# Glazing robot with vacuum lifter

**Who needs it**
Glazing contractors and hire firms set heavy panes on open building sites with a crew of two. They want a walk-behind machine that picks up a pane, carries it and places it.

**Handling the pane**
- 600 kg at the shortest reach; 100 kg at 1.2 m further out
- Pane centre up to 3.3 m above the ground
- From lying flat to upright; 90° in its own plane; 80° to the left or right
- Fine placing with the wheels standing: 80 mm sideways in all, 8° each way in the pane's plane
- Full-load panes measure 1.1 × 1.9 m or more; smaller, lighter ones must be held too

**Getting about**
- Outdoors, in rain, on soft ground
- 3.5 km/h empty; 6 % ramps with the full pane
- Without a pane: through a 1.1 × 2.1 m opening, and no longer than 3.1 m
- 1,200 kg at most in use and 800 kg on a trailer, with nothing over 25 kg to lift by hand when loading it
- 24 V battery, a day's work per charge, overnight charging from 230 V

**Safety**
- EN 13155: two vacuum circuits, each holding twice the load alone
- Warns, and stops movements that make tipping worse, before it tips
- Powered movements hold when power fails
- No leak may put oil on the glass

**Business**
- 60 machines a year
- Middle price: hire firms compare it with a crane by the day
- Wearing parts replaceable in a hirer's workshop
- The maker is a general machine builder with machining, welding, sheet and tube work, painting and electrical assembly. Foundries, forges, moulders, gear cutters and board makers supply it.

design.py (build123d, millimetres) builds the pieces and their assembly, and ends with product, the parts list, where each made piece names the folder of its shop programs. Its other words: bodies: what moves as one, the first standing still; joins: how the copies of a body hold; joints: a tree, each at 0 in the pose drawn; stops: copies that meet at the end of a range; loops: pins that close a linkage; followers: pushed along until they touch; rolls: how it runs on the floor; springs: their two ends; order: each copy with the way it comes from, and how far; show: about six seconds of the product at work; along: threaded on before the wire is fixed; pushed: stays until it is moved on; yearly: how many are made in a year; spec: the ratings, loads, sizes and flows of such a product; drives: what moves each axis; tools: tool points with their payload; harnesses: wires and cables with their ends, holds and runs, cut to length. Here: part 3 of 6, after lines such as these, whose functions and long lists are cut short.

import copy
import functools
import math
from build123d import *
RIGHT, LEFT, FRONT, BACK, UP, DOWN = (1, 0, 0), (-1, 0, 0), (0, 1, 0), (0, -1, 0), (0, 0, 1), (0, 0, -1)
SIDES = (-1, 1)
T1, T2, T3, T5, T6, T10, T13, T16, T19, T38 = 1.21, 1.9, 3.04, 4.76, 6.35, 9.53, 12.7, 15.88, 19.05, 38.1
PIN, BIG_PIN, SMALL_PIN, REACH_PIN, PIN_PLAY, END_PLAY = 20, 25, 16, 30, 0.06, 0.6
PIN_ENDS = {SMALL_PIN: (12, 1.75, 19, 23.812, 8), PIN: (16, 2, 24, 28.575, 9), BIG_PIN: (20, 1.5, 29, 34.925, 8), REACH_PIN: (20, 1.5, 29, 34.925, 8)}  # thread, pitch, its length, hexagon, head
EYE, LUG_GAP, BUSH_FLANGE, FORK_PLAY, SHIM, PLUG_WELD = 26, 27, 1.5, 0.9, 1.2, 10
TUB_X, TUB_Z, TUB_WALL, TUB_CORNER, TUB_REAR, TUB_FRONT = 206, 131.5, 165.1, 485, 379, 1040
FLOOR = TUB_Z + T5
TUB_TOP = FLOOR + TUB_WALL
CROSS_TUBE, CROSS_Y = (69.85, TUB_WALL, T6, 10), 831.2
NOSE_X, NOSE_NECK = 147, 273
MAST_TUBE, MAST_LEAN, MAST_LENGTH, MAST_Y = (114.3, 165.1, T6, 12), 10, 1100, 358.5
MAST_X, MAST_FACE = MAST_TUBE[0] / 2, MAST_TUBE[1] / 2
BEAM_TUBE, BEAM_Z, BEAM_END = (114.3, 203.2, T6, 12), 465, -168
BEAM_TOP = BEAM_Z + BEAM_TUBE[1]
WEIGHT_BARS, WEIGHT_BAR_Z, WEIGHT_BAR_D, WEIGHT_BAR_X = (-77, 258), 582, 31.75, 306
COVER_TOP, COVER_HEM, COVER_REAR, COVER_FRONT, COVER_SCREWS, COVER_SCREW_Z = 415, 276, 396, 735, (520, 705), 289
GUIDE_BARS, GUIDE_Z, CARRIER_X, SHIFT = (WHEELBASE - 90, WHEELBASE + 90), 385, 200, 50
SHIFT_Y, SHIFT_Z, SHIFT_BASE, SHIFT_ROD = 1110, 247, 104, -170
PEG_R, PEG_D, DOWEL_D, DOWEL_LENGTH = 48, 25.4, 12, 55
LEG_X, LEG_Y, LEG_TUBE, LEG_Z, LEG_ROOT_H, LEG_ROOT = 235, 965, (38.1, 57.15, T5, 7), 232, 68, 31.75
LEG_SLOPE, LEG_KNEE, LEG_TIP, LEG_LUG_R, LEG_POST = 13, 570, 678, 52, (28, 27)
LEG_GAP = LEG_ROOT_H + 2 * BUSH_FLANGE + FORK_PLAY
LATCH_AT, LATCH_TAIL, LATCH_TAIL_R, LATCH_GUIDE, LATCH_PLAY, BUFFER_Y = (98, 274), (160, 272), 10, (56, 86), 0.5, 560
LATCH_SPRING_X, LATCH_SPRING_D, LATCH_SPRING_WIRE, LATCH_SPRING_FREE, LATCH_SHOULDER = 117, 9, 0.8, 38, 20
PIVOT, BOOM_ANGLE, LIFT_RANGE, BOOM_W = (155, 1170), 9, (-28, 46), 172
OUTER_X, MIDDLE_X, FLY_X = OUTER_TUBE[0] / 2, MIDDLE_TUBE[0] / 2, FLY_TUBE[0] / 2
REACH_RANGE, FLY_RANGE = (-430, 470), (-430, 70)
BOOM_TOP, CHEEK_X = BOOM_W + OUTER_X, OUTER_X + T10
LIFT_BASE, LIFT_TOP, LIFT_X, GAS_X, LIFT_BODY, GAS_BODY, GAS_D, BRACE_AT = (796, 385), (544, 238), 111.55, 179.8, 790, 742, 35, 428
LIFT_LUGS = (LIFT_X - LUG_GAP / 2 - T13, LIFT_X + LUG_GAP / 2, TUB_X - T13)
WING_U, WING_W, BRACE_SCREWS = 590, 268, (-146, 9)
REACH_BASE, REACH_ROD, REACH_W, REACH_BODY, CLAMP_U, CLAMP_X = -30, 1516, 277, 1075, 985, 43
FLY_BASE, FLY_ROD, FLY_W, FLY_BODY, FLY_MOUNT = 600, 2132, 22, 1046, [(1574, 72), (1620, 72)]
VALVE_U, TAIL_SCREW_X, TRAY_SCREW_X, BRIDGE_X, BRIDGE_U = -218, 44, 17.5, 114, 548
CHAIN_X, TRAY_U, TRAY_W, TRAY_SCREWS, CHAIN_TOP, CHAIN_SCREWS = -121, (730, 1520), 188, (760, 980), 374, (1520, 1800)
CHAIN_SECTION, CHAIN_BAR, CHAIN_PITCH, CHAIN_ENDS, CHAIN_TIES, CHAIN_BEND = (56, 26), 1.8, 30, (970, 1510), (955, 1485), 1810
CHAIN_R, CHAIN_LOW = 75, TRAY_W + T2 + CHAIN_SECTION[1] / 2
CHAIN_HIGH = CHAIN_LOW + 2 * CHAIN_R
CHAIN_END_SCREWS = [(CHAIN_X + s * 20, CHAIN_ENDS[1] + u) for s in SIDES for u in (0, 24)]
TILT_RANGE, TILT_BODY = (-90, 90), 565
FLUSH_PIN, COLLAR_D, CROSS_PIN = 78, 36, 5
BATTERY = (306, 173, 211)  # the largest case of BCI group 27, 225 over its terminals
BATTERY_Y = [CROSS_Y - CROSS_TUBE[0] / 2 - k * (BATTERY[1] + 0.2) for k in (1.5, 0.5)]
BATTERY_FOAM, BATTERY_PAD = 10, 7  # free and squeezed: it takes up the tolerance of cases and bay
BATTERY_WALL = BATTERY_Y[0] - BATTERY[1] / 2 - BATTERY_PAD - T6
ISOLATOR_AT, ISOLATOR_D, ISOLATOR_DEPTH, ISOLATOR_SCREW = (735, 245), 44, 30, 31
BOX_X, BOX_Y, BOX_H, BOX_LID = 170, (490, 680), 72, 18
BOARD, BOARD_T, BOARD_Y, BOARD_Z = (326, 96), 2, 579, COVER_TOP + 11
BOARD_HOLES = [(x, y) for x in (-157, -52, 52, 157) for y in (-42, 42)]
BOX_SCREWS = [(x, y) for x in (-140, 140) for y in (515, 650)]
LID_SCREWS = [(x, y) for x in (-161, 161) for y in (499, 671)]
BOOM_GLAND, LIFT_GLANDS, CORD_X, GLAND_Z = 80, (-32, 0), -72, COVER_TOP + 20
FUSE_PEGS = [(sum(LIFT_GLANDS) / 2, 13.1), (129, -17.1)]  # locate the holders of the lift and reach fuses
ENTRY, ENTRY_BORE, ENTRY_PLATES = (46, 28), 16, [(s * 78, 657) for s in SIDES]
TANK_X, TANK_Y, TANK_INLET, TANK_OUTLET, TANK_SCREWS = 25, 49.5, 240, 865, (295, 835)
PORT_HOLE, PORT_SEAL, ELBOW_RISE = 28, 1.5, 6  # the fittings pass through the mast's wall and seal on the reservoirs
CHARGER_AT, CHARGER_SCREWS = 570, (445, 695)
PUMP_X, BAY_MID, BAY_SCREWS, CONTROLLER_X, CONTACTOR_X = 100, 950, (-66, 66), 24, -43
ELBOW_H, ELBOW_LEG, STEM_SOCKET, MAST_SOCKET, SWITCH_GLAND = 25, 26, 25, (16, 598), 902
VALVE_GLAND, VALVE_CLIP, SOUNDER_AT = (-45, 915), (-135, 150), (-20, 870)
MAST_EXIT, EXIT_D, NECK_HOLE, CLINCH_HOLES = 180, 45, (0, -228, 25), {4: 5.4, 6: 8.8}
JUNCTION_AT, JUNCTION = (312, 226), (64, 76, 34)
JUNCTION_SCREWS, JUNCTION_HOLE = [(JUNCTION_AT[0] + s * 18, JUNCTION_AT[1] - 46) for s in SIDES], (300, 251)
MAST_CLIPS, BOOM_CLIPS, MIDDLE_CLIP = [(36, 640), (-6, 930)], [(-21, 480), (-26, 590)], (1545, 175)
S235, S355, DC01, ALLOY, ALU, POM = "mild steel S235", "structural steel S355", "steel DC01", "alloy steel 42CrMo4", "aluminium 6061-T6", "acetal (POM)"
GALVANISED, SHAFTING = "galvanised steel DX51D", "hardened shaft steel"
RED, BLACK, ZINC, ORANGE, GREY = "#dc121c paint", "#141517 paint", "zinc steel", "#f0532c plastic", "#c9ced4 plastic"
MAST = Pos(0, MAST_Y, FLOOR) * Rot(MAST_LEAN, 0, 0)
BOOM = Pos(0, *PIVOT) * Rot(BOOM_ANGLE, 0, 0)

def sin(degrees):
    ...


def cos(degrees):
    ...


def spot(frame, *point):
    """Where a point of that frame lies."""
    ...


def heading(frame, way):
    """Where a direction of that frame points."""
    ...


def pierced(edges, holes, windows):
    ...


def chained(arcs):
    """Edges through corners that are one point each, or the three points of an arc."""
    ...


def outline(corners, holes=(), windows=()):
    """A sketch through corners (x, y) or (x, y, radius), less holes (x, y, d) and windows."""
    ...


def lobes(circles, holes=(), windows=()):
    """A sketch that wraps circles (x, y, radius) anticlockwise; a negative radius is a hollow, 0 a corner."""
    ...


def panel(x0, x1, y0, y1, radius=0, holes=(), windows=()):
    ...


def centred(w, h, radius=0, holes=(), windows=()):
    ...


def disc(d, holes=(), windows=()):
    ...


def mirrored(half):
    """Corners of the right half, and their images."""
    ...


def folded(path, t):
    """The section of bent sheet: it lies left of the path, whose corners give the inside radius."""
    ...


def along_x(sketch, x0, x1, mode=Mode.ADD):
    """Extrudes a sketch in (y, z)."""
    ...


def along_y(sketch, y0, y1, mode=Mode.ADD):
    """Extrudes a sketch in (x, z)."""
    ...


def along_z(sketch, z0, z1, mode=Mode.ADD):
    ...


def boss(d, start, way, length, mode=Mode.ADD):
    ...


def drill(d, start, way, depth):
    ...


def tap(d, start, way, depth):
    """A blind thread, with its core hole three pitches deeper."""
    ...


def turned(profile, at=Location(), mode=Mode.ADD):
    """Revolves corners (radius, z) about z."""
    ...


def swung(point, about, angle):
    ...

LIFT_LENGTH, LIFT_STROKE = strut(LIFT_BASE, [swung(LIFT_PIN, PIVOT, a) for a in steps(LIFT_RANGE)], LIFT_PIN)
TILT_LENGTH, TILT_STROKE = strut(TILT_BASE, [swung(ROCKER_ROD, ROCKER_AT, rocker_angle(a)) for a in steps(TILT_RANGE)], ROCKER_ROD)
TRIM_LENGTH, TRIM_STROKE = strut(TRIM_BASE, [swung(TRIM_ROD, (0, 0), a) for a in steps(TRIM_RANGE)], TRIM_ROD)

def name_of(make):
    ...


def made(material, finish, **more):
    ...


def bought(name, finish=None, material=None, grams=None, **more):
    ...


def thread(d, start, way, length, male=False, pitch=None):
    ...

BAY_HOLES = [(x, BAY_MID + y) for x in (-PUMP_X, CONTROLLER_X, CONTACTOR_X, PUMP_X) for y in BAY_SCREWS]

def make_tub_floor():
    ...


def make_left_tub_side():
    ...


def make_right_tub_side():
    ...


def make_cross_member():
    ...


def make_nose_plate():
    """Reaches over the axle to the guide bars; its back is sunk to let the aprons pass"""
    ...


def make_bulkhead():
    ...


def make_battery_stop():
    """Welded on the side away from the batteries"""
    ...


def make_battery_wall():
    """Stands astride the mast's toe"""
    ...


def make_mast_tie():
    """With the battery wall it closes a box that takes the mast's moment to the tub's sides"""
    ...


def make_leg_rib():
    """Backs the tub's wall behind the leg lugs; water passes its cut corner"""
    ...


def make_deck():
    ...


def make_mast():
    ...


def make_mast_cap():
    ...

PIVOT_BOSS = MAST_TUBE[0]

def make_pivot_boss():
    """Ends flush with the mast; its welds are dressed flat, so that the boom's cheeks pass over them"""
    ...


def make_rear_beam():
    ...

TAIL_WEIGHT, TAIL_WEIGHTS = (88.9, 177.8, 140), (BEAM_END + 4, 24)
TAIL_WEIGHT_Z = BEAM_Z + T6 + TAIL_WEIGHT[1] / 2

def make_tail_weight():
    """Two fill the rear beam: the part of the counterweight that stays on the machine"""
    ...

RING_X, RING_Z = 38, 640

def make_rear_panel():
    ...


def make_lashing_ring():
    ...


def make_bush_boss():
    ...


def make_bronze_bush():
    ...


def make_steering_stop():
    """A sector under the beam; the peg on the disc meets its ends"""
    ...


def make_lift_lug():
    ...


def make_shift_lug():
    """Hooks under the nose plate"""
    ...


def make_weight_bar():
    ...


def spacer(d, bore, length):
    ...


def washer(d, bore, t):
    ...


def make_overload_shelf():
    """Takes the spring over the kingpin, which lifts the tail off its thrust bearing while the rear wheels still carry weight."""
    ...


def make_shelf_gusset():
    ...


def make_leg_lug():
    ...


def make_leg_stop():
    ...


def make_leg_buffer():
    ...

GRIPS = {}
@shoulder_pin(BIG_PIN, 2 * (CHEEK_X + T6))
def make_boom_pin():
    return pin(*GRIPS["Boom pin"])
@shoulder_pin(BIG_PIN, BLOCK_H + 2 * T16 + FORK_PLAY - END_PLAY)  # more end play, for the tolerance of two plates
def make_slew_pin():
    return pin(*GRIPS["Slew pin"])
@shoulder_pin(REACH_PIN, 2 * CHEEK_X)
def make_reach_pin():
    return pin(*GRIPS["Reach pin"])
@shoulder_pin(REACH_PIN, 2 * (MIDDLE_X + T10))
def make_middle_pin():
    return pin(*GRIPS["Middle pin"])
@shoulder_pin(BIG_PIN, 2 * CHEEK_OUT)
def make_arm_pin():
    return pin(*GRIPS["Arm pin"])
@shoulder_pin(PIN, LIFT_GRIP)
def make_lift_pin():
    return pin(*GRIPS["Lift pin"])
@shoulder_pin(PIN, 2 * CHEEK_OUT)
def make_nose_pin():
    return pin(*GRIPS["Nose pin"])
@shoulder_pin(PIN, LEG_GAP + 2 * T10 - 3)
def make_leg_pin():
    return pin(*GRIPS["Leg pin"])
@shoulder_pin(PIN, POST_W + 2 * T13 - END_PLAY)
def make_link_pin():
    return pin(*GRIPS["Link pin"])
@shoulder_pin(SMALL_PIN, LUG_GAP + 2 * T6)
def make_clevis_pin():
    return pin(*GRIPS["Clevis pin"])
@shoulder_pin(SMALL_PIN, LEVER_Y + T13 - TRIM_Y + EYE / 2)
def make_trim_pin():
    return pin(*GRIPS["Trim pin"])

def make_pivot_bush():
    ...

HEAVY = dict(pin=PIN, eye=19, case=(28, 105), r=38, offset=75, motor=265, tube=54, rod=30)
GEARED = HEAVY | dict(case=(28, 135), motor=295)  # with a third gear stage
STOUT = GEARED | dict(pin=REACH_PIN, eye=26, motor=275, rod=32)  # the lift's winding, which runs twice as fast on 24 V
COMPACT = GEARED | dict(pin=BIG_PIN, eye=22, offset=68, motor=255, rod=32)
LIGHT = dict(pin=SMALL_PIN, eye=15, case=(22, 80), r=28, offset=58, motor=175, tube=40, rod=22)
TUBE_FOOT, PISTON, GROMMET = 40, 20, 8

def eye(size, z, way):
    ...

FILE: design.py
def actuator_drive(size, pinned=True):
    """Rear eye or blanking boss, gear case with its screwed cover, and motor."""
    r, offset, (low, high) = size["r"], size["offset"], size["case"]
    with BuildPart() as part:
        along_z(lobes([(0, 0, r), (0, offset, r)]), low, high)
        fillet(part.edges().group_by(Axis.Z)[0], 10)
        along_z(panel(2 - r, r - 2, offset - r + 2, offset + r - 2, 0.7 * r), high, size["motor"])
        fillet(part.edges().group_by(Axis.Z)[-1], 10)
        along_z(lobes([(0, 0, r + 1), (0, offset, r + 1)], windows=[lobes([(0, 0, r - 0.8), (0, offset, r - 0.8)])]), low + 16, low + 17, Mode.SUBTRACT)  # seam of the cover
        for at in [(s * (r - 15), y) for s in SIDES for y in (0.4 * offset, offset - 4)]:
            along_z(Pos(*at) * disc(8, [(0, 0, 5.5)]), low, low + 3, Mode.SUBTRACT)  # sunk screw heads
            drill(2.5, (*at, low), UP, 2)
        along_z(outline(mirrored([(1, offset - 6), (r - 12, 0.55 * offset), (r - 12, 0.55 * offset + 4), (1, offset - 2)])), low - 2, low)  # rib on the cover
        if pinned:
            eye(size, 0, 1)
        else:
            turned([(0, 8), (13, 8), (13, 12), (15, 12), (15, 6), (26, 6, 3), (26, low), (0, low)])
        boss(14, (0, offset, size["motor"]), UP, GROMMET)
        along_z(centred(size["tube"], size["tube"], 14), TUBE_FOOT, high, Mode.SUBTRACT)
        drill(12, (0, offset + 10, low), UP, 3)  # socket of the hand crank
    return part.part


def bore_for_rod(rod, body, stroke):
    travel = stroke[1] - stroke[0]
    drill(rod + 0.1, (0, 0, body), DOWN, 2 * PISTON)
    drill(rod + 6.1, (0, 0, body - PISTON), DOWN, travel + PISTON)


def actuator_tube(size, body, stroke, mount=()):
    half = size["tube"] / 2
    flutes = [(*swung((half + 0.8, s * half / 5), (0, 0), a), 3.5) for a in range(0, 360, 90) for s in SIDES]
    with BuildPart() as part:
        along_z(centred(2 * half, 2 * half, 14, flutes), TUBE_FOOT, body - 10)
        along_z(centred(2 * half - 1, 2 * half - 1, 14), body - 10, body)  # wiper cap
        for a in range(45, 360, 90):
            drill(5, (*swung((half - 1, 0), (0, 0), a), body), DOWN, 2)
        if mount:
            along_z(panel(-MIDDLE_X, MIDDLE_X, -72, 36, 6), body - 95, body)
            for at, way in mount:
                drill(12, at, way, 24)
        bore_for_rod(size["rod"], body, stroke)
    return part.part


def actuator_rod(size, body, stroke, length):
    foot = body - 2 * PISTON - stroke[1]
    with BuildPart() as part:
        boss(size["rod"] + 6, (0, 0, foot), UP, PISTON)
        boss(size["rod"], (0, 0, foot), UP, length - 30 - foot)
        eye(size, length, -1)
    return part.part


# Newtons, mm a second and amps at full load: motor, gears and ball screw pass on half of the power at most
RATINGS = {"Lift": (25000, 5, 22), "Reach": (26000, 10, 22), "Fly": (10000, 12, 10), "Tilt": (30000, 4.4, 11), "Shift": (4500, 8, 6), "Trim": (4500, 8, 6)}


def actuator_name(unit, stroke, volts=24):
    newtons, speed, amps = RATINGS[unit]
    return f"linear actuator {volts} V {amps} A, {newtons} N at {speed} mm/s, stroke {stroke[1] - stroke[0]:.0f}, with load brake and end switches"


LIFT_ACTUATOR, REACH_ACTUATOR, FLY_ACTUATOR = actuator_name("Lift", LIFT_STROKE, 12), actuator_name("Reach", REACH_RANGE), actuator_name("Fly", FLY_RANGE)

TILT_ACTUATOR, SHIFT_ACTUATOR, TRIM_ACTUATOR = actuator_name("Tilt", TILT_STROKE), actuator_name("Shift", (-SHIFT, SHIFT)), actuator_name("Trim", TRIM_STROKE)
MOTOR_BLACK = "#2b2d30 paint"
FLY_TAPS = [((s * MIDDLE_X, FLY_W - w, u - FLY_BASE), (-s, 0, 0)) for s in SIDES for u, w in FLY_MOUNT]
SHIFT_BODY, TRIM_BODY = 188, 335


@bought(LIFT_ACTUATOR, MOTOR_BLACK, "aluminium A380", 6200)
def make_lift_actuator_motor():
    return actuator_drive(GEARED)


@bought(LIFT_ACTUATOR, "aluminium", ALU, 3600)
def make_lift_actuator_tube():
    return actuator_tube(HEAVY, LIFT_BODY, LIFT_STROKE)


@bought(LIFT_ACTUATOR, "chrome", "stainless steel 304", 2400)
def make_lift_actuator_rod():
    return actuator_rod(HEAVY, LIFT_BODY, LIFT_STROKE, LIFT_LENGTH)


@bought(REACH_ACTUATOR, MOTOR_BLACK, "aluminium A380", 6000)
def make_reach_actuator_motor():
    return actuator_drive(STOUT)


@bought(REACH_ACTUATOR, "aluminium", ALU, 4200)
def make_reach_actuator_tube():
    return actuator_tube(STOUT, REACH_BODY, REACH_RANGE)


@bought(REACH_ACTUATOR, "chrome", "stainless steel 304", 3000)
def make_reach_actuator_rod():
    return actuator_rod(STOUT, REACH_BODY, REACH_RANGE, REACH_ROD - REACH_BASE)


@bought(FLY_ACTUATOR, "#55544f paint", "aluminium A380", 4200)
def make_fly_actuator_motor():
    return actuator_drive(HEAVY, pinned=False)


@bought(FLY_ACTUATOR, "aluminium", ALU, 5400, threads=[thread(12, at, way, 24) for at, way in FLY_TAPS])
def make_fly_actuator_tube():
    return actuator_tube(HEAVY, FLY_BODY, FLY_RANGE, FLY_TAPS)


@bought(FLY_ACTUATOR, "chrome", "stainless steel 304", 1600)
def make_fly_actuator_rod():
    return actuator_rod(HEAVY, FLY_BODY, FLY_RANGE, FLY_ROD - FLY_BASE)


@bought(TILT_ACTUATOR, MOTOR_BLACK, "aluminium A380", 5800)
def make_tilt_actuator_motor():
    return actuator_drive(COMPACT)


@bought(TILT_ACTUATOR, "aluminium", ALU, 2600)
def make_tilt_actuator_tube():
    return actuator_tube(COMPACT, TILT_BODY, TILT_STROKE)


@bought(TILT_ACTUATOR, "chrome", "stainless steel 304", 1800)
def make_tilt_actuator_rod():
    return actuator_rod(COMPACT, TILT_BODY, TILT_STROKE, TILT_LENGTH)


@bought(SHIFT_ACTUATOR, MOTOR_BLACK, "aluminium A380", 2200)
def make_shift_actuator_motor():
    return actuator_drive(LIGHT)


@bought(SHIFT_ACTUATOR, "aluminium", ALU, 450)
def make_shift_actuator_tube():
    return actuator_tube(LIGHT, SHIFT_BODY, (-SHIFT, SHIFT))


@bought(SHIFT_ACTUATOR, "chrome", "stainless steel 304", 400)
def make_shift_actuator_rod():
    return actuator_rod(LIGHT, SHIFT_BODY, (-SHIFT, SHIFT), SHIFT_BASE - SHIFT_ROD)


@bought(TRIM_ACTUATOR, MOTOR_BLACK, "aluminium A380", 2200)
def make_trim_actuator_motor():
    return actuator_drive(LIGHT)


@bought(TRIM_ACTUATOR, "aluminium", ALU, 750)
def make_trim_actuator_tube():
    return actuator_tube(LIGHT, TRIM_BODY, TRIM_STROKE)


@bought(TRIM_ACTUATOR, "chrome", "stainless steel 304", 350)
def make_trim_actuator_rod():
    return actuator_rod(LIGHT, TRIM_BODY, TRIM_STROKE, TRIM_LENGTH)


GAS_STRUT, GAS = "gas strut 20/35, 2500 N, stroke 640", {**HEAVY, "rod": 20}


@bought(GAS_STRUT, BLACK, S235, 1900)
def make_gas_strut_cylinder():
    with BuildPart() as part:
        turned([(0, 30), (GAS_D / 2, 30, 4), (GAS_D / 2, GAS_BODY, 3), (0, GAS_BODY)])
        eye(GAS, 0, 1)
        bore_for_rod(GAS["rod"], GAS_BODY, LIFT_STROKE)
    return part.part


@bought(GAS_STRUT, "chrome", "steel C45", 1900)
def make_gas_strut_rod():
    return actuator_rod(GAS, GAS_BODY, LIFT_STROKE, LIFT_LENGTH)


BRACE_W, BRACE_SLIT, BRACE_SINK = 39, 1, (14, 9)
BRACE_SET_SCREWS = [s * LIFT_X + x for s in SIDES for x in (-10, 10)]


@made(ALU, "aluminium")
def make_brace_half():
    """Two of these squeeze the lift actuators and gas struts into one frame."""
    seats = [Pos(s * LIFT_X, 0) * centred(HEAVY["tube"], HEAVY["tube"], 14) for s in SIDES]
    with BuildPart() as part:
        extrude(outline(mirrored([(210, BRACE_SLIT), (210, BRACE_W, 16)]), [(s * GAS_X, 0, GAS_D) for s in SIDES], seats), T19)
        for x in BRACE_SCREWS:
            drill(9, (x, BRACE_W, T19 / 2), BACK, BRACE_W - BRACE_SLIT)
            drill(BRACE_SINK[0], (x, BRACE_W, T19 / 2), BACK, BRACE_SINK[1])
            drill(6.8, (-x, BRACE_W, T19 / 2), BACK, BRACE_W - BRACE_SLIT)
            tap(8, (-x, BRACE_SLIT, T19 / 2), FRONT, 24)
        for x in BRACE_SET_SCREWS:
            drill(6, (x, BRACE_W, T19 / 2), BACK, BRACE_W / 2)
    return part.part


# ---------------------------------------------------------------- electrics and vacuum

TERMINAL_X, TERMINAL_Y = 118, 45


@bought("AGM battery 12 V 100 Ah, group 27, M8 terminals", "dark grey plastic", "ABS", 30000)
def make_battery():
    with BuildPart() as part:
        extrude(centred(BATTERY[0] - 1, BATTERY[1], 6), BATTERY[2] - 25)
        along_z(centred(*BATTERY[:2], 6), BATTERY[2] - 25, BATTERY[2])
        for s in SIDES:
            boss(20, (s * TERMINAL_X, TERMINAL_Y, BATTERY[2]), UP, 4)
            boss(8, (s * TERMINAL_X, TERMINAL_Y, BATTERY[2]), UP, 14)
    return part.part


STRAP_X, STRAP_Y, STRAP_W = 186, sum(BATTERY_Y) / 2, 36


@bought("self-adhesive EPDM foam strip 36 x 10, 280 long", "black rubber", "foam", 20)
def make_battery_pad():
    with BuildPart() as part:
        extrude(centred(280, STRAP_W), BATTERY_FOAM)
    return part.part


@made(GALVANISED, ZINC)
def make_battery_strap():
    """Holds both batteries down"""
    x = BATTERY[0] / 2 + 0.3
    with BuildPart() as part:
        along_y(folded(mirrored([(-STRAP_X - 11, 0), (-x, 0, 2), (-x, BATTERY[2] + BATTERY_PAD, 2)]), T2), -STRAP_W / 2, STRAP_W / 2)
        for s in SIDES:
            drill(7, (s * STRAP_X, 0, 0), UP, T2)
    return part.part


BAY_FOOT = 5


def bay_foot(width):
    extrude(centred(width, 150, 6, [(0, y, 6.6) for y in BAY_SCREWS]), BAY_FOOT)


INTAKE, TRAP_H = (0, -27, 107), 52


@bought("diaphragm vacuum pump 24 V 60 W with filter, check valve and pressure switch", "aluminium", "aluminium A380", 1700, threads=[thread(12, INTAKE, DOWN, 14, pitch=1.5)])
def make_vacuum_pump():
    with BuildPart() as part:
        bay_foot(56)
        along_z(panel(-27, 27, -52, -2, 8), BAY_FOOT, 95)
        boss(52, (0, -2, 30), FRONT, 56)
        boss(24, INTAKE, DOWN, 12)
        drill(12, INTAKE, DOWN, 14)
    return part.part


@bought("vacuum water trap with bowl, M12 x 1.5", "clear", "PC", 70, threads=[thread(12, (0, 0, 0), DOWN, 12, male=True, pitch=1.5)])
def make_water_trap():
    with BuildPart() as part:
        turned([(0, -12), (6, -12), (6, 0), (20, 0, 6), (20, TRAP_H - 12, 3), (8, TRAP_H - 12), (8, TRAP_H), (0, TRAP_H)])
    return part.part


@bought("battery isolator switch 24 V 200 A, M8 studs", "#b3201b plastic", "PA6-GF30", 170)
def make_battery_isolator():
    with BuildPart() as part:
        extrude(centred(2 * ISOLATOR_SCREW + 16, ISOLATOR_D + 8, 16, [(s * ISOLATOR_SCREW, 0, 6.6) for s in SIDES]), BAY_FOOT)
        boss(ISOLATOR_D, (0, 0, 0), DOWN, ISOLATOR_DEPTH)
        boss(26, (0, 0, 0), UP, 14)
        extrude(centred(40, 9, 4), 30)
    return part.part


@bought("traction motor controller 24 V 150 A with ramps, brake output and creep speed input", "black plastic", "aluminium A380", 750)
def make_traction_controller():
    with BuildPart() as part:
        bay_foot(80)
        extrude(centred(78, 112, 6), 48)
    return part.part


@bought("main contactor 24 V 150 A with fuses of 125, 80, 15, 10 and 5 A and negative bus bar", "dark grey plastic", "PA6-GF30", 650)
def make_main_contactor():
    with BuildPart() as part:
        bay_foot(44)
        extrude(centred(42, 104, 4), 70)
    return part.part


@bought("battery charger 230 V to 24 V 12 A, double insulated, with fused mains inlet", "#1c8fe0 plastic", "PC", 1900)
def make_charger():
    with BuildPart() as part:
        extrude(centred(70, 272, 8, [(0, z - CHARGER_AT, 6.6) for z in CHARGER_SCREWS]), 6)
        along_y(outline([(-50, 0), (50, 0), (50, 48, 12), (-50, 48, 12)]), -112, 112)
        for y in range(-98, 100, 12):
            along_y(panel(-55, 55, 12, 55, windows=[panel(-48, 48, 0, 46, 10)]), y, y + 4, Mode.SUBTRACT)  # cooling ribs
    return part.part


ENCLOSURE = "ABS enclosure 340 x 190 x 90, cable entries machined by its supplier"
ENTRIES = [(25, (BOOM_GLAND, BOX_Y[0]), FRONT), (16, (CORD_X, BOX_Y[0]), FRONT)] + [(16, (x, BOX_Y[1]), BACK) for x in LIFT_GLANDS]
BOX_THREADS = [thread(4, (*at, BOX_H), DOWN, 12) for at in LID_SCREWS] + [thread(3, (x, BOARD_Y + y, BOARD_Z - COVER_TOP), DOWN, 8) for x, y in BOARD_HOLES]
BOX_THREADS += [thread(d, (*at, GLAND_Z - COVER_TOP), way, 3, pitch=1.5) for d, at, way in ENTRIES]


@bought(ENCLOSURE, GREY, "ABS", 620, threads=BOX_THREADS)
def make_control_box():
    with BuildPart() as part:
        extrude(panel(-BOX_X, BOX_X, *BOX_Y, 9, [(*at, 4.5) for at in BOX_SCREWS], [Pos(*at) * centred(*ENTRY, 3) for at in ENTRY_PLATES]), BOX_H)
        along_z(panel(3 - BOX_X, BOX_X - 3, BOX_Y[0] + 3, BOX_Y[1] - 3, 6, [(*at, 15) for at in LID_SCREWS]), 4, BOX_H, Mode.SUBTRACT)
        for at in LID_SCREWS:
            drill(4, (*at, BOX_H), DOWN, 12)
        for d, at, way in ENTRIES:
            drill(d, (*at, GLAND_Z - COVER_TOP), way, 3)
        for x, y in BOARD_HOLES:
            boss(7, (x, BOARD_Y + y, 4), UP, BOARD_Z - COVER_TOP - 4)
            drill(3, (x, BOARD_Y + y, BOARD_Z - COVER_TOP), DOWN, 8)
    return part.part


@bought(ENCLOSURE + ": lid", GREY, "ABS", 260)
def make_control_box_lid():
    with BuildPart() as part:
        extrude(panel(-BOX_X, BOX_X, *BOX_Y, 9), BOX_LID)
        fillet(part.edges().group_by(Axis.Z)[-1], 3)
        along_z(panel(3 - BOX_X, BOX_X - 3, BOX_Y[0] + 3, BOX_Y[1] - 3, 6, [(*at, 15) for at in LID_SCREWS]), 0, BOX_LID - 3, Mode.SUBTRACT)
        for at in LID_SCREWS:
            drill(4.5, (*at, 0), UP, 4)
            drill(8, (*at, 4), UP, BOX_LID)
    return part.part


@bought("split snap-in cable grommet for a 46 x 28 cut-out, IP65", "black rubber", "TPE", 18)
def make_entry_grommet():
    """Shuts the box off from the battery bay; it comes out with its loom, whose plugs pass the cut-out"""
    with BuildPart() as part:
        for grow, z0, z1 in ((2, -2, 0), (0, 0, 4), (6, 4, 7)):
            along_z(centred(ENTRY[0] + grow, ENTRY[1] + grow, 3 + grow / 2, [(0, 0, ENTRY_BORE)]), z0, z1)
    return part.part


@made("FR4", "green plastic")
def make_relay_board():
    with BuildPart() as part:
        extrude(centred(*BOARD, 0, [(*at, 3.2) for at in BOARD_HOLES] + [(*at, 2.4) for at in FUSE_PEGS]), BOARD_T)
    return part.part


TANK_FRONT = MAST_FACE - T6 - TANK_Y


def reservoir(s):
    """One for each circuit, screwed to the inside of the mast's front wall"""
    low, high = TANK_SCREWS
    with BuildPart() as part:
        turned([(0, TANK_INLET - 30), (24, TANK_INLET - 30, 8), (24, TANK_OUTLET + 30, 8), (0, TANK_OUTLET + 30)])
        for at, way in tank_ports(s):
            boss(22, at, way, 10)
        for z in TANK_SCREWS:
            boss(18, (0, TANK_FRONT, z), BACK, 10)
            drill(8, (0, TANK_FRONT, z), BACK, 11)
        turned([(0, TANK_INLET - 20), (13, TANK_INLET - 20), (13, low + 10), (22.5, low + 20), (22.5, high - 20), (13, high - 10), (13, TANK_OUTLET + 20), (0, TANK_OUTLET + 20)], mode=Mode.SUBTRACT)
        for at, way in tank_ports(s):
            drill(12, at, way, 17)
    return part.part


def tank_ports(s):
    return [((0, TANK_FRONT, TANK_INLET), BACK), ((s * TANK_X, 0, TANK_OUTLET), (-s, 0, 0))]


def tank_threads(s):
    return [thread(12, at, way, 11, pitch=1.5) for at, way in tank_ports(s)] + [thread(8, (0, TANK_FRONT, z), BACK, 11) for z in TANK_SCREWS]


@bought("vacuum reservoir 1 l, outlet left", "aluminium", ALU, 800, threads=tank_threads(-1))
def make_left_reservoir():
    return reservoir(-1)


@bought("vacuum reservoir 1 l, outlet right", "aluminium", ALU, 800, threads=tank_threads(1))
def make_right_reservoir():
    return reservoir(1)


FITTING_H, PORT_STUD = 31, 11


@bought("push-in hose fitting M12 x 1.5", "chrome", "brass C360", 40, threads=[thread(12, (0, 0, 0), DOWN, PORT_STUD, male=True, pitch=1.5)])
def make_hose_fitting():
    with BuildPart() as part:
        hexagon(22, 0, 13)
        turned([(0, -PORT_STUD), (6, -PORT_STUD), (6, 0), (9, 0), (9, FITTING_H, 2), (0, FITTING_H)])
        drill(7, (0, 0, -PORT_STUD), UP, PORT_STUD + FITTING_H)
    return part.part


@bought("bonded seal M12, steel washer with NBR lip", ZINC, DC01, 2)
def make_port_seal():
    return washer(19, 12, PORT_SEAL)


def elbow(d, screw, long, bore=0, rise=0):
    """A fitting that screws in along z and leaves along +x."""
    high = ELBOW_H + rise
    with BuildPart() as part:
        hexagon(d + 2, 0, 3 + 2 * rise)
        turned([(0, -long), (screw / 2, -long), (screw / 2, 0), (d / 2, 0), (d / 2, high + d / 2, 4), (0, high + d / 2)])
        boss(d - 2, (0, 0, high), RIGHT, ELBOW_LEG)
        if bore:
            drill(bore, (0, 0, -long), UP, long + high + bore / 2)
            drill(bore - 1, (0, 0, high), RIGHT, ELBOW_LEG)
    return part.part


@bought("push-in swivel elbow M12 x 1.5", "chrome", "brass C360", 55, threads=[thread(12, (0, 0, 0), DOWN, PORT_STUD, male=True, pitch=1.5)])
def make_hose_elbow():
    return elbow(20, 12, PORT_STUD, 8, ELBOW_RISE)


@bought("circular panel socket M16 x 1.5 with moulded-on lead and angled plug, IP67", "black plastic", "PA6", 40, threads=[thread(16, (0, 0, 0), DOWN, 8, male=True, pitch=1.5)])
def make_angled_connector():
    return elbow(24, 16, 8)


def gland(d, flats, high, bore):
    r = 0.56 * flats
    with BuildPart() as part:
        hexagon(flats, 0, 3.5)
        turned([(0, -8), (d / 2, -8), (d / 2, 0), (0.475 * d, 0), (0.475 * d, 5.5), (r, 5.5), (r, high - 6), (0.475 * d, high), (0, high)])
        drill(bore, (0, 0, -8), UP, high + 8)
    return part.part


@bought("GLAND M12")
def make_lead_gland():
    return gland(12, 15, 22, 6.6)


@bought("GLAND M16")
def make_lift_gland():
    return gland(16, 19, 25, 9.6)


@bought("conduit gland M25 x 1.5", "black plastic", "PA6", 20, threads=[thread(25, (0, 0, 0), DOWN, 8, male=True, pitch=1.5)])
def make_conduit_gland():
    return gland(25, 29, 24, 20)


def grommet(hole, t):
    r = hole / 2
    with BuildPart() as part:
        turned([(r - 3, -t - 2), (r + 1.5, -t - 2), (r + 1.5, -t), (r, -t), (r, 0), (r + 3, 0), (r + 3, 2), (r - 3, 2)])
    return part.part


@bought("rubber grommet for a 45 mm hole in 1/4 inch plate", "black rubber", "rubber EPDM", 10)
def make_mast_grommet():
    return grommet(EXIT_D, T6)


@bought("rubber grommet for a 25 mm hole in 3/8 inch plate", "black rubber", "rubber EPDM", 5)
def make_neck_grommet():
    return grommet(NECK_HOLE[2], T10)


CLIP_BORES, CLIP_TAB = {"Signal clip": 5, "Lead clip": 7, "Bundle clip": 15, "Cable clip": 20, "Loom clip": 25}, 4


def clip_eye(bore):
    return bore / 2 + 9, 0, bore / 2 + 2


def p_clip(bore):
    """Its screw stands on the origin; the cable runs along y."""
    x, _, z = clip_eye(bore)
    with BuildPart() as part:
        extrude(outline([(-7, -7, 4), (x, -7), (x, 7), (-7, 7, 4)], [(0, 0, 6.6)]), CLIP_TAB)
        boss(bore + 3.6, (x, -7, z), FRONT, 14)
        drill(bore, (x, -7, z), FRONT, 14)
    return part.part


@bought("rubber-lined P-clip 5", "black plastic", "PA6", 5)
def make_signal_clip():
    return p_clip(CLIP_BORES["Signal clip"])


@bought("rubber-lined P-clip 7", "black plastic", "PA6", 6)
def make_lead_clip():
    return p_clip(CLIP_BORES["Lead clip"])


@bought("rubber-lined P-clip 15", "black plastic", "PA6", 9)
def make_bundle_clip():
    return p_clip(CLIP_BORES["Bundle clip"])


@bought("rubber-lined P-clip 20", "black plastic", "PA6", 12)
def make_cable_clip():
    return p_clip(CLIP_BORES["Cable clip"])


@bought("rubber-lined P-clip 25", "black plastic", "PA6", 15)
def make_loom_clip():
    return p_clip(CLIP_BORES["Loom clip"])


@bought("junction box with eight terminals and three glands, IP65", "black plastic", "PA6", 160)
def make_junction_box():
    with BuildPart() as part:
        extrude(Pos(*JUNCTION_AT) * centred(*JUNCTION[:2], 5), JUNCTION[2])
        fillet(part.edges().group_by(Axis.Z)[-1], 2)
        extrude(panel(JUNCTION_AT[0] - 26, JUNCTION_AT[0] + 26, JUNCTION_AT[1] - 54, JUNCTION_AT[1], 5, [(*at, 6.6) for at in JUNCTION_SCREWS]), 4)
    return part.part


ENERGY_CHAIN = "energy chain 48 x 22, bend radius 75, with separators and end brackets"


@bought(ENERGY_CHAIN, "#232427 plastic", "PA6-GF30", 1000)
def make_energy_chain():
    (wide, high), r, middle = CHAIN_SECTION, CHAIN_R, CHAIN_LOW + CHAIN_R

    def band(half):
        bend = lambda radius, s: [Vector(CHAIN_BEND, middle - s * radius), Vector(CHAIN_BEND + radius, middle), Vector(CHAIN_BEND, middle + s * radius)]
        ends = [[[Vector(u, w + s * half)] for s in (1, -1)] for u, w in zip(CHAIN_ENDS, (CHAIN_LOW, CHAIN_HIGH))]
        return pierced(chained([*ends[0], bend(r + half, 1), *ends[1], bend(r - half, -1)]), (), ())

    links = [Pos(u, w) for start, w in zip(CHAIN_ENDS, (CHAIN_LOW, CHAIN_HIGH)) for u in range(start + CHAIN_PITCH, CHAIN_BEND, CHAIN_PITCH)]
    links += [Pos(CHAIN_BEND, middle) * Rot(0, 0, 22.5 * k) * Pos(0, -r) for k in range(9)]
    with BuildPart() as part:
        along_x(band(high / 2), -wide / 2, wide / 2)
        along_x(band(high / 2 - CHAIN_BAR), 4 - wide / 2, wide / 2 - 4, Mode.SUBTRACT)
        along_x(Sketch([at * centred(16, high + 6) for at in links]), 4 - wide / 2, wide / 2 - 4, Mode.SUBTRACT)
        along_x(Sketch([at * outline([(0, s * 6), (3, s * 18), (-3, s * 18)]) for at in links for s in SIDES]), -wide / 2, wide / 2, Mode.SUBTRACT)
        for s in SIDES:
            drill(7, (s * TRAY_SCREW_X, TRAY_SCREWS[1], CHAIN_LOW), DOWN, high)
            drill(12, (s * TRAY_SCREW_X, TRAY_SCREWS[1], CHAIN_LOW), UP, high)
    return part.part


CHAIN_END_T = 7.5


@bought(ENERGY_CHAIN, "blackened steel", S235, 180, threads=[thread(4, (*at, CHAIN_TOP), DOWN, CHAIN_END_T) for at in CHAIN_END_SCREWS])
def make_chain_end_bracket():
    """The chain's moving end: its cheeks take the last link, and four screws hold it under the cover on the fly section"""
    x, low, under = CHAIN_SECTION[0] / 2 + 0.1, CHAIN_HIGH - 10, CHAIN_TOP - CHAIN_END_T
    with BuildPart() as part:
        along_y(Pos(CHAIN_X, 0) * outline(mirrored([(x, under), (x, low), (x + 2.5, low), (x + 2.5, CHAIN_TOP, 2)])), CHAIN_ENDS[1] - 8, CHAIN_ENDS[1] + 32)
        along_z(panel(CHAIN_X - 8, CHAIN_X + 8, CHAIN_TIES[1] - 8, CHAIN_ENDS[1]), under, under + 2.5)  # tongue for the cable tie
        for at in CHAIN_END_SCREWS:
            drill(4, (*at, CHAIN_TOP), DOWN, CHAIN_END_T)
    return part.part


# Release takes two hands: one pulls the catch out against its spring, the other draws the knob back
VALVE, VALVE_H = "two-circuit vacuum slide valve with ball knob, spring catch, switches on slide and catch, and a gauge and a vacuum switch on each outlet", 34
VALVE_INLET, VALVE_OUTLET, VALVE_SOCKET = (85, -10, -8), (46, 50, 14), (78, 62, 17)
VALVE_BAR_X, CATCH_AT, CATCH_D, CATCH_LIFT = 95, (-20, 16), 5, 7
SLIDE_X, SLIDE_Y, SLIDE_Z, SLIDE_TRAVEL = 8, (-25, 8), (10, 22), 12
CATCH_FRAME = Pos(-VALVE_BAR_X, *CATCH_AT) * Rot(0, -90, 0)


@bought(VALVE, "aluminium", ALU, 1150)
def make_vacuum_valve():
    with BuildPart() as part:
        extrude(centred(150, 76, 5), VALVE_H)
        along_x(panel(-41, 0, 3, VALVE_H - 5, 2), -VALVE_BAR_X, VALVE_BAR_X)
        for s in SIDES:
            turned([(0, 0), (14, 0), (14, 16), (10, 16), (10, 13), (0, 13)], Pos(s * 22, -38, 19) * Rot(90, 0, 0))
            boss(18, (s * VALVE_INLET[0], *VALVE_INLET[1:]), UP, 12)
            boss(16, (s * VALVE_OUTLET[0], *VALVE_OUTLET[1:]), BACK, 14)
            along_x(panel(18, VALVE_SOCKET[1], 2, VALVE_H - 2, 3), *sorted((s * 64, s * 92)))  # vacuum switch
            drill(6.6, (s * CLAMP_X, 0, 0), UP, VALVE_H)
        along_z(panel(-SLIDE_X - 0.05, SLIDE_X + 0.05, SLIDE_Y[0] - SLIDE_TRAVEL, SLIDE_Y[1]), SLIDE_Z[0] - 0.05, SLIDE_Z[1] + 0.05, Mode.SUBTRACT)
        along_z(panel(-6.5, 6.5, -SLIDE_TRAVEL - 6.5, 6.5, 6), SLIDE_Z[1], VALVE_H, Mode.SUBTRACT)
        bore, deep = CATCH_D / 2 + 0.05, SLIDE_X - VALVE_BAR_X
        turned([(0, deep), (bore, deep), (bore, -15), (4.1, -15), (4.1, CATCH_LIFT - 12), (bore, CATCH_LIFT - 12), (bore, 0), (0, 0)], CATCH_FRAME, Mode.SUBTRACT)
    return part.part


@bought(VALVE, "#36383b plastic", "bakelite", 70)
def make_valve_knob():
    """On the slide, which has one hole for the catch at hold and one at release."""
    with BuildPart() as part:
        turned([(0, SLIDE_Z[1] - VALVE_H), (6, SLIDE_Z[1] - VALVE_H), (6, 8), (18, 12, 14), (18, 43, 16), (0, 43)], Pos(0, 0, VALVE_H))
        along_z(panel(-SLIDE_X, SLIDE_X, *SLIDE_Y), *SLIDE_Z)
        for y in (0, SLIDE_TRAVEL):
            drill(CATCH_D + 0.2, (-SLIDE_X, CATCH_AT[0] + y, CATCH_AT[1]), RIGHT, SLIDE_X)
    return part.part


@bought(VALVE, "black plastic", "stainless steel 303", 25)
def make_valve_catch():
    r, tip = CATCH_D / 2, SLIDE_X - VALVE_BAR_X - CATCH_LIFT + 1
    with BuildPart() as part:
        turned([(0, tip), (r - 0.5, tip), (r, tip + 0.5), (r, -15), (4, -15), (4, -12), (r, -12), (r, 3), (4.5, 3), (4.5, 10), (8, 13), (8, 21, 3), (0, 21)])
    return part.part


PENDANT, PENDANT_SIZE = "pendant with ABS housing, twelve buttons, emergency stop button and magnet back", (72, 250, 46)
KEYS, STOP_KEY = [Pos(s * 16, 100 - 31 * row, PENDANT_SIZE[2]) for row in range(6) for s in SIDES], Pos(0, -96, PENDANT_SIZE[2])
KEY_STEM = [(0, -7), (10, -7), (10, -4), (7, -4), (7, 0)]


@bought(PENDANT, "#1d1e20 plastic", "ABS", 750)
def make_pendant():
    with BuildPart() as part:
        extrude(centred(*PENDANT_SIZE[:2], 10), PENDANT_SIZE[2])
        fillet(part.edges().group_by(Axis.Z)[-1], 4)
        for at in (*KEYS, STOP_KEY):
            turned(KEY_STEM + [(0, 0)], at, Mode.SUBTRACT)
    return part.part


@bought(PENDANT, "#b5b5ad plastic", "PP", 4)
def make_pendant_button():
    with BuildPart() as part:
        turned(KEY_STEM + [(11, 0), (11, 5, 2), (0, 5)])
    return part.part


@bought(PENDANT, "#e5322a plastic", "PP", 30)
def make_emergency_stop_button():
    with BuildPart() as part:
        turned(KEY_STEM + [(12, 0), (12, 12), (18, 12), (18, 28, 7), (0, 28)])
    return part.part


@bought("self-adhesive warning label 160 x 34, printed polycarbonate film", "#f4c20d plastic", "PC", 3)
def make_pane_warning():
    """Tells the operator to watch the gap between a swung pane and the front tyre, and to let go of the button in time"""
    with BuildPart() as part:
        extrude(centred(160, 34, 3), 0.5)
    return part.part


PENDANT_FRAME = BOOM * Plane((-CHEEK_X, 232, 150), x_dir=BACK, z_dir=LEFT).location
CORD_ENDS = (CORD_X, BOX_Y[0] - ELBOW_H, GLAND_Z + ELBOW_LEG), spot(PENDANT_FRAME, 0, -PENDANT_SIZE[1] / 2, PENDANT_SIZE[2] / 2)
CORD_D, CORD_R, CORD_PITCH, CORD_COILS = 7, 10, 14, 35


@bought("coiled cord 14 x 0.14 mm2, PUR", "black rubber", "TPU", 190, flexible=True)
def make_coiled_cord():
    length, top, lead_in = math.dist(*CORD_ENDS), CORD_COILS * CORD_PITCH, 40
    with BuildPart() as part:
        with BuildLine():
            coil = Helix(CORD_PITCH, top, CORD_R, (0, 0, lead_in))
        sweep(Plane(coil @ 0, z_dir=coil % 0) * disc(CORD_D), coil, is_frenet=True)
        for end, tip in ((coil @ 0, Vector(0, 0, 0)), (coil @ 1, Vector(0, 0, length))):
            start = end - (tip - end).normalized() * (CORD_D / 2 + 1)
            extrude(Pos(start) * disc(CORD_D + 1), (tip - start).length, dir=tip - start)
    return part.part


# ---------------------------------------------------------------- fasteners

PATCH = " with nylon thread lock patch"
HEXAGONS = {6: (10, 4, 5.2, 7), 8: (13, 5.3, 6.8, 9.2), 10: (16, 6.4, 8.4, 11.4), 12: (18, 7.5, 10.8, 14.4), 16: (24, 10, 14.8, 19.6), 20: (30, 12.5, 18, 24)}  # flats, head, nut, lock nut


def hexagon(flats, z0, z1, mode=Mode.ADD):
    along_z(outline([swung((flats / 2 / cos(30), 0), (0, 0), a) for a in range(0, 360, 60)]), z0, z1, mode)


def hex_bolt(d, length):
    with BuildPart() as part:
        hexagon(HEXAGONS[d][0], 0, HEXAGONS[d][1])
        boss(d, (0, 0, 0), DOWN, length)
    return part.part


def cap_screw(d, length):
    head, key = {3: (5.5, 2.5), 4: (7, 3), 6: (10, 5), 8: (13, 6)}[d]
    with BuildPart() as part:
        turned([(0, -length), (d / 2, -length), (d / 2, 0), (head / 2, 0), (head / 2, d), (0, d)])
        hexagon(key, 0.45 * d, d, Mode.SUBTRACT)
    return part.part


def button_screw(d, length):
    with BuildPart() as part:
        turned([(0, -length), (d / 2, -length), (d / 2, 0), (0.875 * d, 0), (0.85 * d, 0.55 * d, 0.45 * d), (0, 0.55 * d)])
        hexagon({6: 4, 8: 5}[d], 0.2 * d, d, Mode.SUBTRACT)
    return part.part


def nut(d):
    flats, _, high, over = HEXAGONS[d]
    with BuildPart() as part:
        hexagon(flats, 0, high)
        turned([(0, high), (0.47 * flats, high), (0.4 * flats, over), (0, over)])
        drill(d, (0, 0, 0), UP, over)
    return part.part


def dowel(d, length):
    with BuildPart() as part:
        turned([(0, 0), (0.4 * d, 0), (d / 2, 0.1 * d), (d / 2, length - 0.1 * d), (0.4 * d, length), (0, length)])
    return part.part


@bought("ISO4762 M3x8")
def make_board_screw():
    return cap_screw(3, 8)


@bought("ISO4762 M4x8" + PATCH)
def make_short_screw():
    return cap_screw(4, 8)


@bought("ISO4762 M4x12")
def make_box_screw():
    return cap_screw(4, 12)


@bought("ISO4762 M4x45")
def make_switch_screw():
    return cap_screw(4, 45)


@bought("ISO7380 M6x12" + PATCH)
def make_cover_screw():
    return button_screw(6, 12)


@bought("ISO7380 M6x10")
def make_clip_screw():
    return button_screw(6, 10)


@bought("slotted spring pin ISO 8752 5 x 36", "blackened steel", "spring steel", 4)
def make_cross_pin():
    return spacer(CROSS_PIN, 2.9, COLLAR_D)


@bought("ISO4762 M6x20" + PATCH)
def make_pad_screw():
    return cap_screw(6, 20)


@bought("ISO4762 M6x40")
def make_valve_screw():
    return cap_screw(6, 40)


@bought("ISO7380 M8x16" + PATCH)
def make_plate_screw():
    return button_screw(8, 16)


@bought("ISO4762 M8x25" + PATCH)
def make_neck_screw():
    return cap_screw(8, 25)


@bought("shoulder screw ISO 7379 8 x 20, M6", "blackened steel", ALLOY, 15, threads=[thread(6, (0, 0, -LATCH_SHOULDER), DOWN, 11, male=True)])
def make_latch_screw():
    with BuildPart() as part:
        turned([(0, -LATCH_SHOULDER - 11), (3, -LATCH_SHOULDER - 11), (3, -LATCH_SHOULDER), (3.99, -LATCH_SHOULDER), (3.99, 0), (6.5, 0), (6.5, 5.5), (0, 5.5)])
        hexagon(4, 2.2, 5.5, Mode.SUBTRACT)
    return part.part


@bought("ISO4762 M8x50")
def make_brace_screw():
    return cap_screw(8, 50)


@bought("ISO4026 M6x12" + PATCH)
def make_set_screw():
    with BuildPart() as part:
        turned([(0, -12), (2.4, -12), (3, -11.4), (3, 0), (0, 0)])
        hexagon(3, -3.5, 0, Mode.SUBTRACT)
    return part.part


@bought("ISO4017 M10x30" + PATCH)
def make_saddle_bolt():
    return hex_bolt(10, 30)


@bought("ISO4017 M12x16" + PATCH)
def make_wheel_bolt():
    return hex_bolt(12, 16)


@bought("ISO4017 M12x30" + PATCH)
def make_end_bolt():
    return hex_bolt(12, 30)


@bought("ISO4017 M10x80" + PATCH)
def make_overload_bolt():
    return hex_bolt(10, 80)


@bought("ISO4017 M16x40" + PATCH)
def make_guide_bar_bolt():
    return hex_bolt(16, 40)


@bought("ISO4017 M16x100" + PATCH)
def make_cup_bolt():
    return hex_bolt(16, 100)


@bought("ISO4017 M16x140" + PATCH)
def make_long_cup_bolt():
    return hex_bolt(16, 140)


@bought("ISO7040 M12")
def make_clevis_nut():
    return nut(12)


@bought("ISO7040 M16")
def make_pin_nut():
    return nut(16)


@bought("ISO10511 M20x1.5")
def make_pivot_nut():
    return nut(20)


@bought("ISO7040 M6")
def make_stop_nut():
    return nut(6)


def clinch_nut(d, body, high):
    with BuildPart() as part:
        turned([(d / 2, -0.9), (CLINCH_HOLES[d] / 2, -0.9), (CLINCH_HOLES[d] / 2, 0), (body / 2, 0), (body / 2, high), (d / 2, high)])
    return part.part


@bought("CLINCH M4")
def make_small_clinch_nut():
    return clinch_nut(4, 7.87, 2)


@bought("CLINCH M6")
def make_clinch_nut():
    return clinch_nut(6, 11.05, 4.08)


@bought("ISO7089 M8")
def make_cover_washer():
    return washer(16, 8.4, 1.6)


@bought("ISO7089 M12")
def make_clevis_washer():
    return washer(24, 13, 2.5)


@bought("large washer ISO 7093 M8", ZINC, S235, 6)
def make_dog_washer():
    return washer(24, 8.4, 2)


@bought("ISO7089 M16")
def make_pin_washer():
    return washer(30, 17, 3)


@bought("ISO7089 M20")
def make_pivot_washer():
    return washer(37, 21, 3)


@bought("ISO2338 12x55")
def make_steering_dowel():
    return dowel(DOWEL_D, DOWEL_LENGTH)


# ---------------------------------------------------------------- places, joins and order of assembly

PLACES, BODIES, JOINS = {}, {"chassis": []}, []


def aim(point, way, x=None):
    """A place with its z along way."""
    return Plane(point, x_dir=x or (FRONT if abs(way[0]) > 0.1 else RIGHT), z_dir=way).location


def side(x, t=0, s=1):
    """A plate drawn in (y, z), from x outward by its thickness t, on side s."""
    return aim((x if s > 0 else -x - t, 0, 0), RIGHT)


def across(y, t, s=1, x=0, z=0):
    """A plate drawn in (x, z), from y forward by its thickness t; turned over if s is -1."""
    return aim((x, y + t, z), BACK) if s > 0 else aim((x, y, z), FRONT, LEFT)


def level(z, t=0, s=1, x=0, y=0):
    """A plate drawn in (x, y), from z upward by its thickness t; turned over if s is -1."""
    return Pos(x, y, z) if s > 0 else aim((x, y, z + t), DOWN, LEFT)

def forward(y, z):
    """Stock that runs forward from (y, z) with its +y up."""
    return aim((0, y, z), FRONT, LEFT)


class Bench:
    """A sub-assembly: its steps, the body that it moves with, and the frame that its places are given in."""

    def __init__(self, name, body, frame=Location()):
        self.name, self.body, self.frame, self.steps = name, body, frame, []

    def on(self, body, frame=Location()):
        """The same steps, for pieces of another body or frame."""
        other = Bench(self.name, body, frame)
        other.steps = self.steps
        return other

    def copy(self, make, at, body=None):
        PLACES.setdefault(make, []).append(self.frame * at)
        name = f"{name_of(make)}-{len(PLACES[make])}"
        BODIES.setdefault(body or self.body, []).append(name)
        return name

    def step(self, names, way, travel):
        if not self.steps:
            self.steps.append({"put": names})
        elif isinstance(way, list):
            self.steps.append({"put": names, "path": [list(Vector(heading(self.frame, move)) * Vector(move).length) for move in way]})
        else:
            self.steps.append({"put": names, "from": heading(self.frame, way), "travel": travel})

    def put(self, make, at=Location(), way=UP, travel=60, **joins):
        """One copy, or a list of them, coming from way; joins such as weld=copy tie it to what is there."""
        names = [self.copy(make, place) for place in (at if isinstance(at, list) else [at])]
        self.step(names, way, travel)
        for kind, others in joins.items():
            JOINS.extend([name, other, kind] for name in names for other in ([others] if isinstance(others, str) else others))
        return names if isinstance(at, list) else names[0]

    def unit(self, parts, way=UP, travel=200):
        """The parts (make, place) or (make, place, body) of one bought unit."""
        names = [self.copy(*part) for part in parts]
        self.step(names, way, travel)
        return names

    def take(self, other, way=UP, travel=200):
        first = not self.steps
        self.steps.append({"group": other.name, "steps": other.steps})
        if first:
            self.steps.append({"put": ["@" + other.name]})
        else:
            self.step(["@" + other.name], way, travel)

    def screw(self, make, points, way, travel=45):
        return self.put(make, [aim(point, way) for point in points], way, travel)

    def bush(self, make, point, way, seat):
        return self.put(make, aim(point, way), way, 35, press=seat)

    def clip(self, make, point, way, toward):
        """A cable clip on a face that looks that way, with its eye toward one side of its screw."""
        name = self.put(make, aim(point, way, toward), way, 30)
        self.screw(make_clip_screw, [Vector(point) + Vector(way) * CLIP_TAB], way, 30)
        return name

    def pin(self, make, middle, way, lowered=False):
        """A shoulder pin from that side, with its washer and lock nut from the other."""
        d, grip = GRIPS[name_of(make)]
        make_washer, make_nut, t = {12: (make_clevis_washer, make_clevis_nut, 2.5), 16: (make_pin_washer, make_pin_nut, 3), 20: (make_pivot_washer, make_pivot_nut, 3)}[PIN_ENDS[d][0]]
        back, shoulder = tuple(-Vector(way)), Vector(middle) - Vector(way) * (grip / 2 + END_PLAY)
        name = self.put(make, aim(Vector(middle) + Vector(way) * grip / 2, way), way, grip + 35)
        path = [tuple(Vector(back) * 30), (0, 0, 250)] if lowered else back
        self.put(make_washer, aim(shoulder, back), path, 30)
        self.put(make_nut, aim(shoulder + Vector(back) * t, back), path, 27)
        return name

    def flush_pin(self, make, at, seats):
        """A headless pin across the boom, cross-pinned at each (x, copy) of its seats."""
        shaft = self.put(make, aim((-FLUSH_PIN / 2, *at), RIGHT), LEFT, 100)
        for x, name in seats:
            self.put(make_cross_pin, Pos(x, at[0], at[1] - COLLAR_D / 2), UP, 55, press=[name, shaft])

    def shims(self, make, at, way):
        self.put(make, [aim((s * FLY_X, *at), (-s, 0, 0)) for s in SIDES], way, 120)

    def spacers(self, make, at, way):
        """One on each side of an actuator's eye."""
        self.put(make, [aim((s * (EYE / 2 + 0.2), *at), (s, 0, 0)) for s in SIDES], way, 90)


HANDS = {-1: "left", 1: "right"}
robot = Bench("robot", "chassis")

# The pivot boss is welded into the mast and bored while the mast still fits the mill. The chassis is then MAG welded in a jig,
# with the bush bosses on mandrels; its lugs are reamed in line through a drill jig, and it is powder coated.
column = Bench("mast", "chassis")
mast = column.put(make_mast, MAST)
column.put(make_mast_cap, MAST * Pos(0, 0, MAST_LENGTH), weld=mast)
pivot_boss = column.put(make_pivot_boss, aim((-PIVOT_BOSS / 2, *PIVOT), RIGHT), RIGHT, 130, weld=mast)
frame = Bench("chassis weldment", "chassis")
floor = frame.put(make_tub_floor, level(TUB_Z))
frame.take(column)
JOINS.append([mast, floor, "weld"])
cross = frame.put(make_cross_member, aim((T6 - TUB_X, CROSS_Y, FLOOR + TUB_WALL / 2), RIGHT), weld=floor)
beam = frame.put(make_rear_beam, forward(BEAM_END, (BEAM_Z + BEAM_TOP) / 2), BACK, weld=mast)
for y in reversed(TAIL_WEIGHTS):
    frame.put(make_tail_weight, forward(y, TAIL_WEIGHT_Z), BACK, 350, weld=beam)
frame.put(make_rear_panel, across(BEAM_END - T10, T10), BACK, weld=beam)
seats = [(aim((0, 0, BEAM_TOP), UP), UP, beam), (aim((0, 0, BEAM_Z), DOWN), DOWN, beam)]
noses, leg_lugs, leg_stops, walls = {}, {}, {}, []
for s, make_side in zip(SIDES, (make_left_tub_side, make_right_tub_side)):
    noses[s] = frame.put(make_nose_plate, side(NOSE_X - T13, T13, s), weld=[floor, cross])
    seats += [(aim((s * (NOSE_X - T13), y, GUIDE_Z), (-s, 0, 0)), (-s, 0, 0), noses[s]) for y in GUIDE_BARS]
    wall = frame.put(make_side, level(FLOOR), (s, 0, 0), 200, weld=[floor, mast, cross, noses[s]])
    walls.append(wall)
    frame.put(make_leg_rib, across(LEG_Y - T10 / 2, T10, s, z=FLOOR), UP, 260, weld=[wall, noses[s], floor])
    frame.put(make_deck, level(TUB_TOP, T3, s), (s, 0, 0), 80, weld=[wall, noses[s]])
    for x in LIFT_LUGS:
        frame.put(make_lift_lug, side(x, T13, s), weld=cross)
    lower = frame.put(make_leg_lug, level(LEG_Z - LEG_GAP / 2 - T10, T10, s, s * LEG_X, LEG_Y), (s, 0, 0), weld=wall)
    leg_stops[s] = frame.put(make_leg_stop, Pos(s * (LEG_X + LEG_POST[0]), LEG_Y + LEG_POST[1], LEG_Z - LEG_GAP / 2), weld=lower)
    leg_lugs[s] = frame.put(make_leg_lug, level(LEG_Z + LEG_GAP / 2, T10, s, s * LEG_X, LEG_Y), (s, 0, 0), 90, weld=[wall, leg_stops[s]])
frame.put(make_bulkhead, across(TUB_FRONT - T5, T5, z=FLOOR), UP, 300, weld=[floor, *noses.values()])
battery_wall = frame.put(make_battery_wall, across(BATTERY_WALL, T6, z=FLOOR), UP, 200, weld=[floor, *walls])
frame.put(make_mast_tie, level(TUB_TOP - T6), weld=[mast, battery_wall, *walls])
frame.put(make_battery_stop, [Pos(0, y, FLOOR) * side(BATTERY[0] / 2 + 1.5, T6, s) for y in BATTERY_Y for s in SIDES], UP, 60, weld=floor)
bosses = [(frame.put(make_bush_boss, at, way, weld=plate), at, way) for at, way, plate in seats]
steering_stop = frame.put(make_steering_stop, level(BEAM_Z - T13), DOWN, weld=beam)
# The bosses' mandrel holds the overload shelf in line and at its height, while its flange is welded to the mast all round
shelf = Bench("overload shelf", "chassis")
plate = shelf.put(make_overload_shelf)
shelf.put(make_shelf_gusset, [side(52, T5, s) for s in SIDES], weld=plate)
frame.take(shelf, BACK, 60)
JOINS.append([plate, mast, "weld"])
for y in (SHIFT_Y - LUG_GAP / 2 - T6, SHIFT_Y + LUG_GAP / 2):
    frame.put(make_shift_lug, across(y, T6, x=SHIFT_BASE, z=SHIFT_Z), LEFT, weld=noses[1])
for y, tube in zip(WEIGHT_BARS, (beam, mast)):
    frame.put(make_weight_bar, aim((-WEIGHT_BAR_X, y, WEIGHT_BAR_Z), RIGHT), RIGHT, 380, weld=tube)
robot.take(frame)
# Each pair of bushes is bedded in steel-filled epoxy on a ground mandrel, which keeps it in line whatever the welds have drawn
for seat, at, way in bosses:
    robot.put(make_bronze_bush, at, way, 40, glue=seat)
buffers = {}
for s in SIDES:
    robot.bush(make_pivot_bush, (s * PIVOT_BOSS / 2, *PIVOT), (s, 0, 0), pivot_boss)
    buffers[s] = robot.put(make_leg_buffer, aim((s * TUB_X, BUFFER_Y, FLOOR + 30), (s, 0, 0)), (s, 0, 0))
robot.put(make_lashing_ring, aim((0, BEAM_END - T10, RING_Z), BACK), BACK)
robot.screw(make_plate_screw, [(s * RING_X, BEAM_END - T10 - 8, RING_Z) for s in SIDES], BACK)

# Reservoirs and charger on the mast
upright = robot.on("chassis", MAST)
for s, make_tank in zip(SIDES, (make_left_reservoir, make_right_reservoir)):
    upright.put(make_tank, Pos(s * TANK_X, TANK_Y, 0), DOWN, 950)
    upright.screw(make_plate_screw, [(s * TANK_X, MAST_FACE, z) for z in TANK_SCREWS], FRONT)
    inlet, outlet = aim((s * TANK_X, MAST_FACE - T6, TANK_INLET), FRONT), aim((s * 2 * TANK_X, TANK_Y, TANK_OUTLET), (s, 0, 0), (0, cos(20), sin(20)))
    for make, port in ((make_hose_fitting, inlet), (make_hose_elbow, outlet)):
        robot.on("chassis", MAST * port).put(make_port_seal, travel=20)
        robot.on("chassis", MAST * port).put(make, level(PORT_SEAL), travel=30)
upright.put(make_angled_connector, aim((-MAST_X, *MAST_SOCKET), LEFT, BACK), LEFT)
upright.screw(make_lead_gland, [(0, -MAST_FACE, SWITCH_GLAND)], BACK)
upright.screw(make_lead_gland, [(MAST_X, *VALVE_GLAND)], RIGHT)
upright.put(make_mast_grommet, aim((0, MAST_FACE, MAST_EXIT), FRONT), FRONT, 20)
mast_clips = [upright.clip(make_cable_clip, (MAST_X, *MAST_CLIPS[0]), RIGHT, FRONT), upright.clip(make_cable_clip, (MAST_CLIPS[1][0], MAST_FACE, MAST_CLIPS[1][1]), FRONT, LEFT)]
upright.put(make_charger, aim((0, MAST_FACE, CHARGER_AT), FRONT), FRONT)
upright.screw(make_cover_screw, [(0, MAST_FACE + 6, z) for z in CHARGER_SCREWS], FRONT)

# Pumps, traction electrics and batteries in the tub
robot.put(make_vacuum_pump, [Pos(s * PUMP_X, BAY_MID, FLOOR) for s in SIDES], UP, 300)
robot.put(make_traction_controller, Pos(CONTROLLER_X, BAY_MID, FLOOR), UP, 300)
robot.put(make_main_contactor, Pos(CONTACTOR_X, BAY_MID, FLOOR), UP, 300)
robot.screw(make_cover_screw, [(*at, FLOOR + BAY_FOOT) for at in BAY_HOLES], UP)
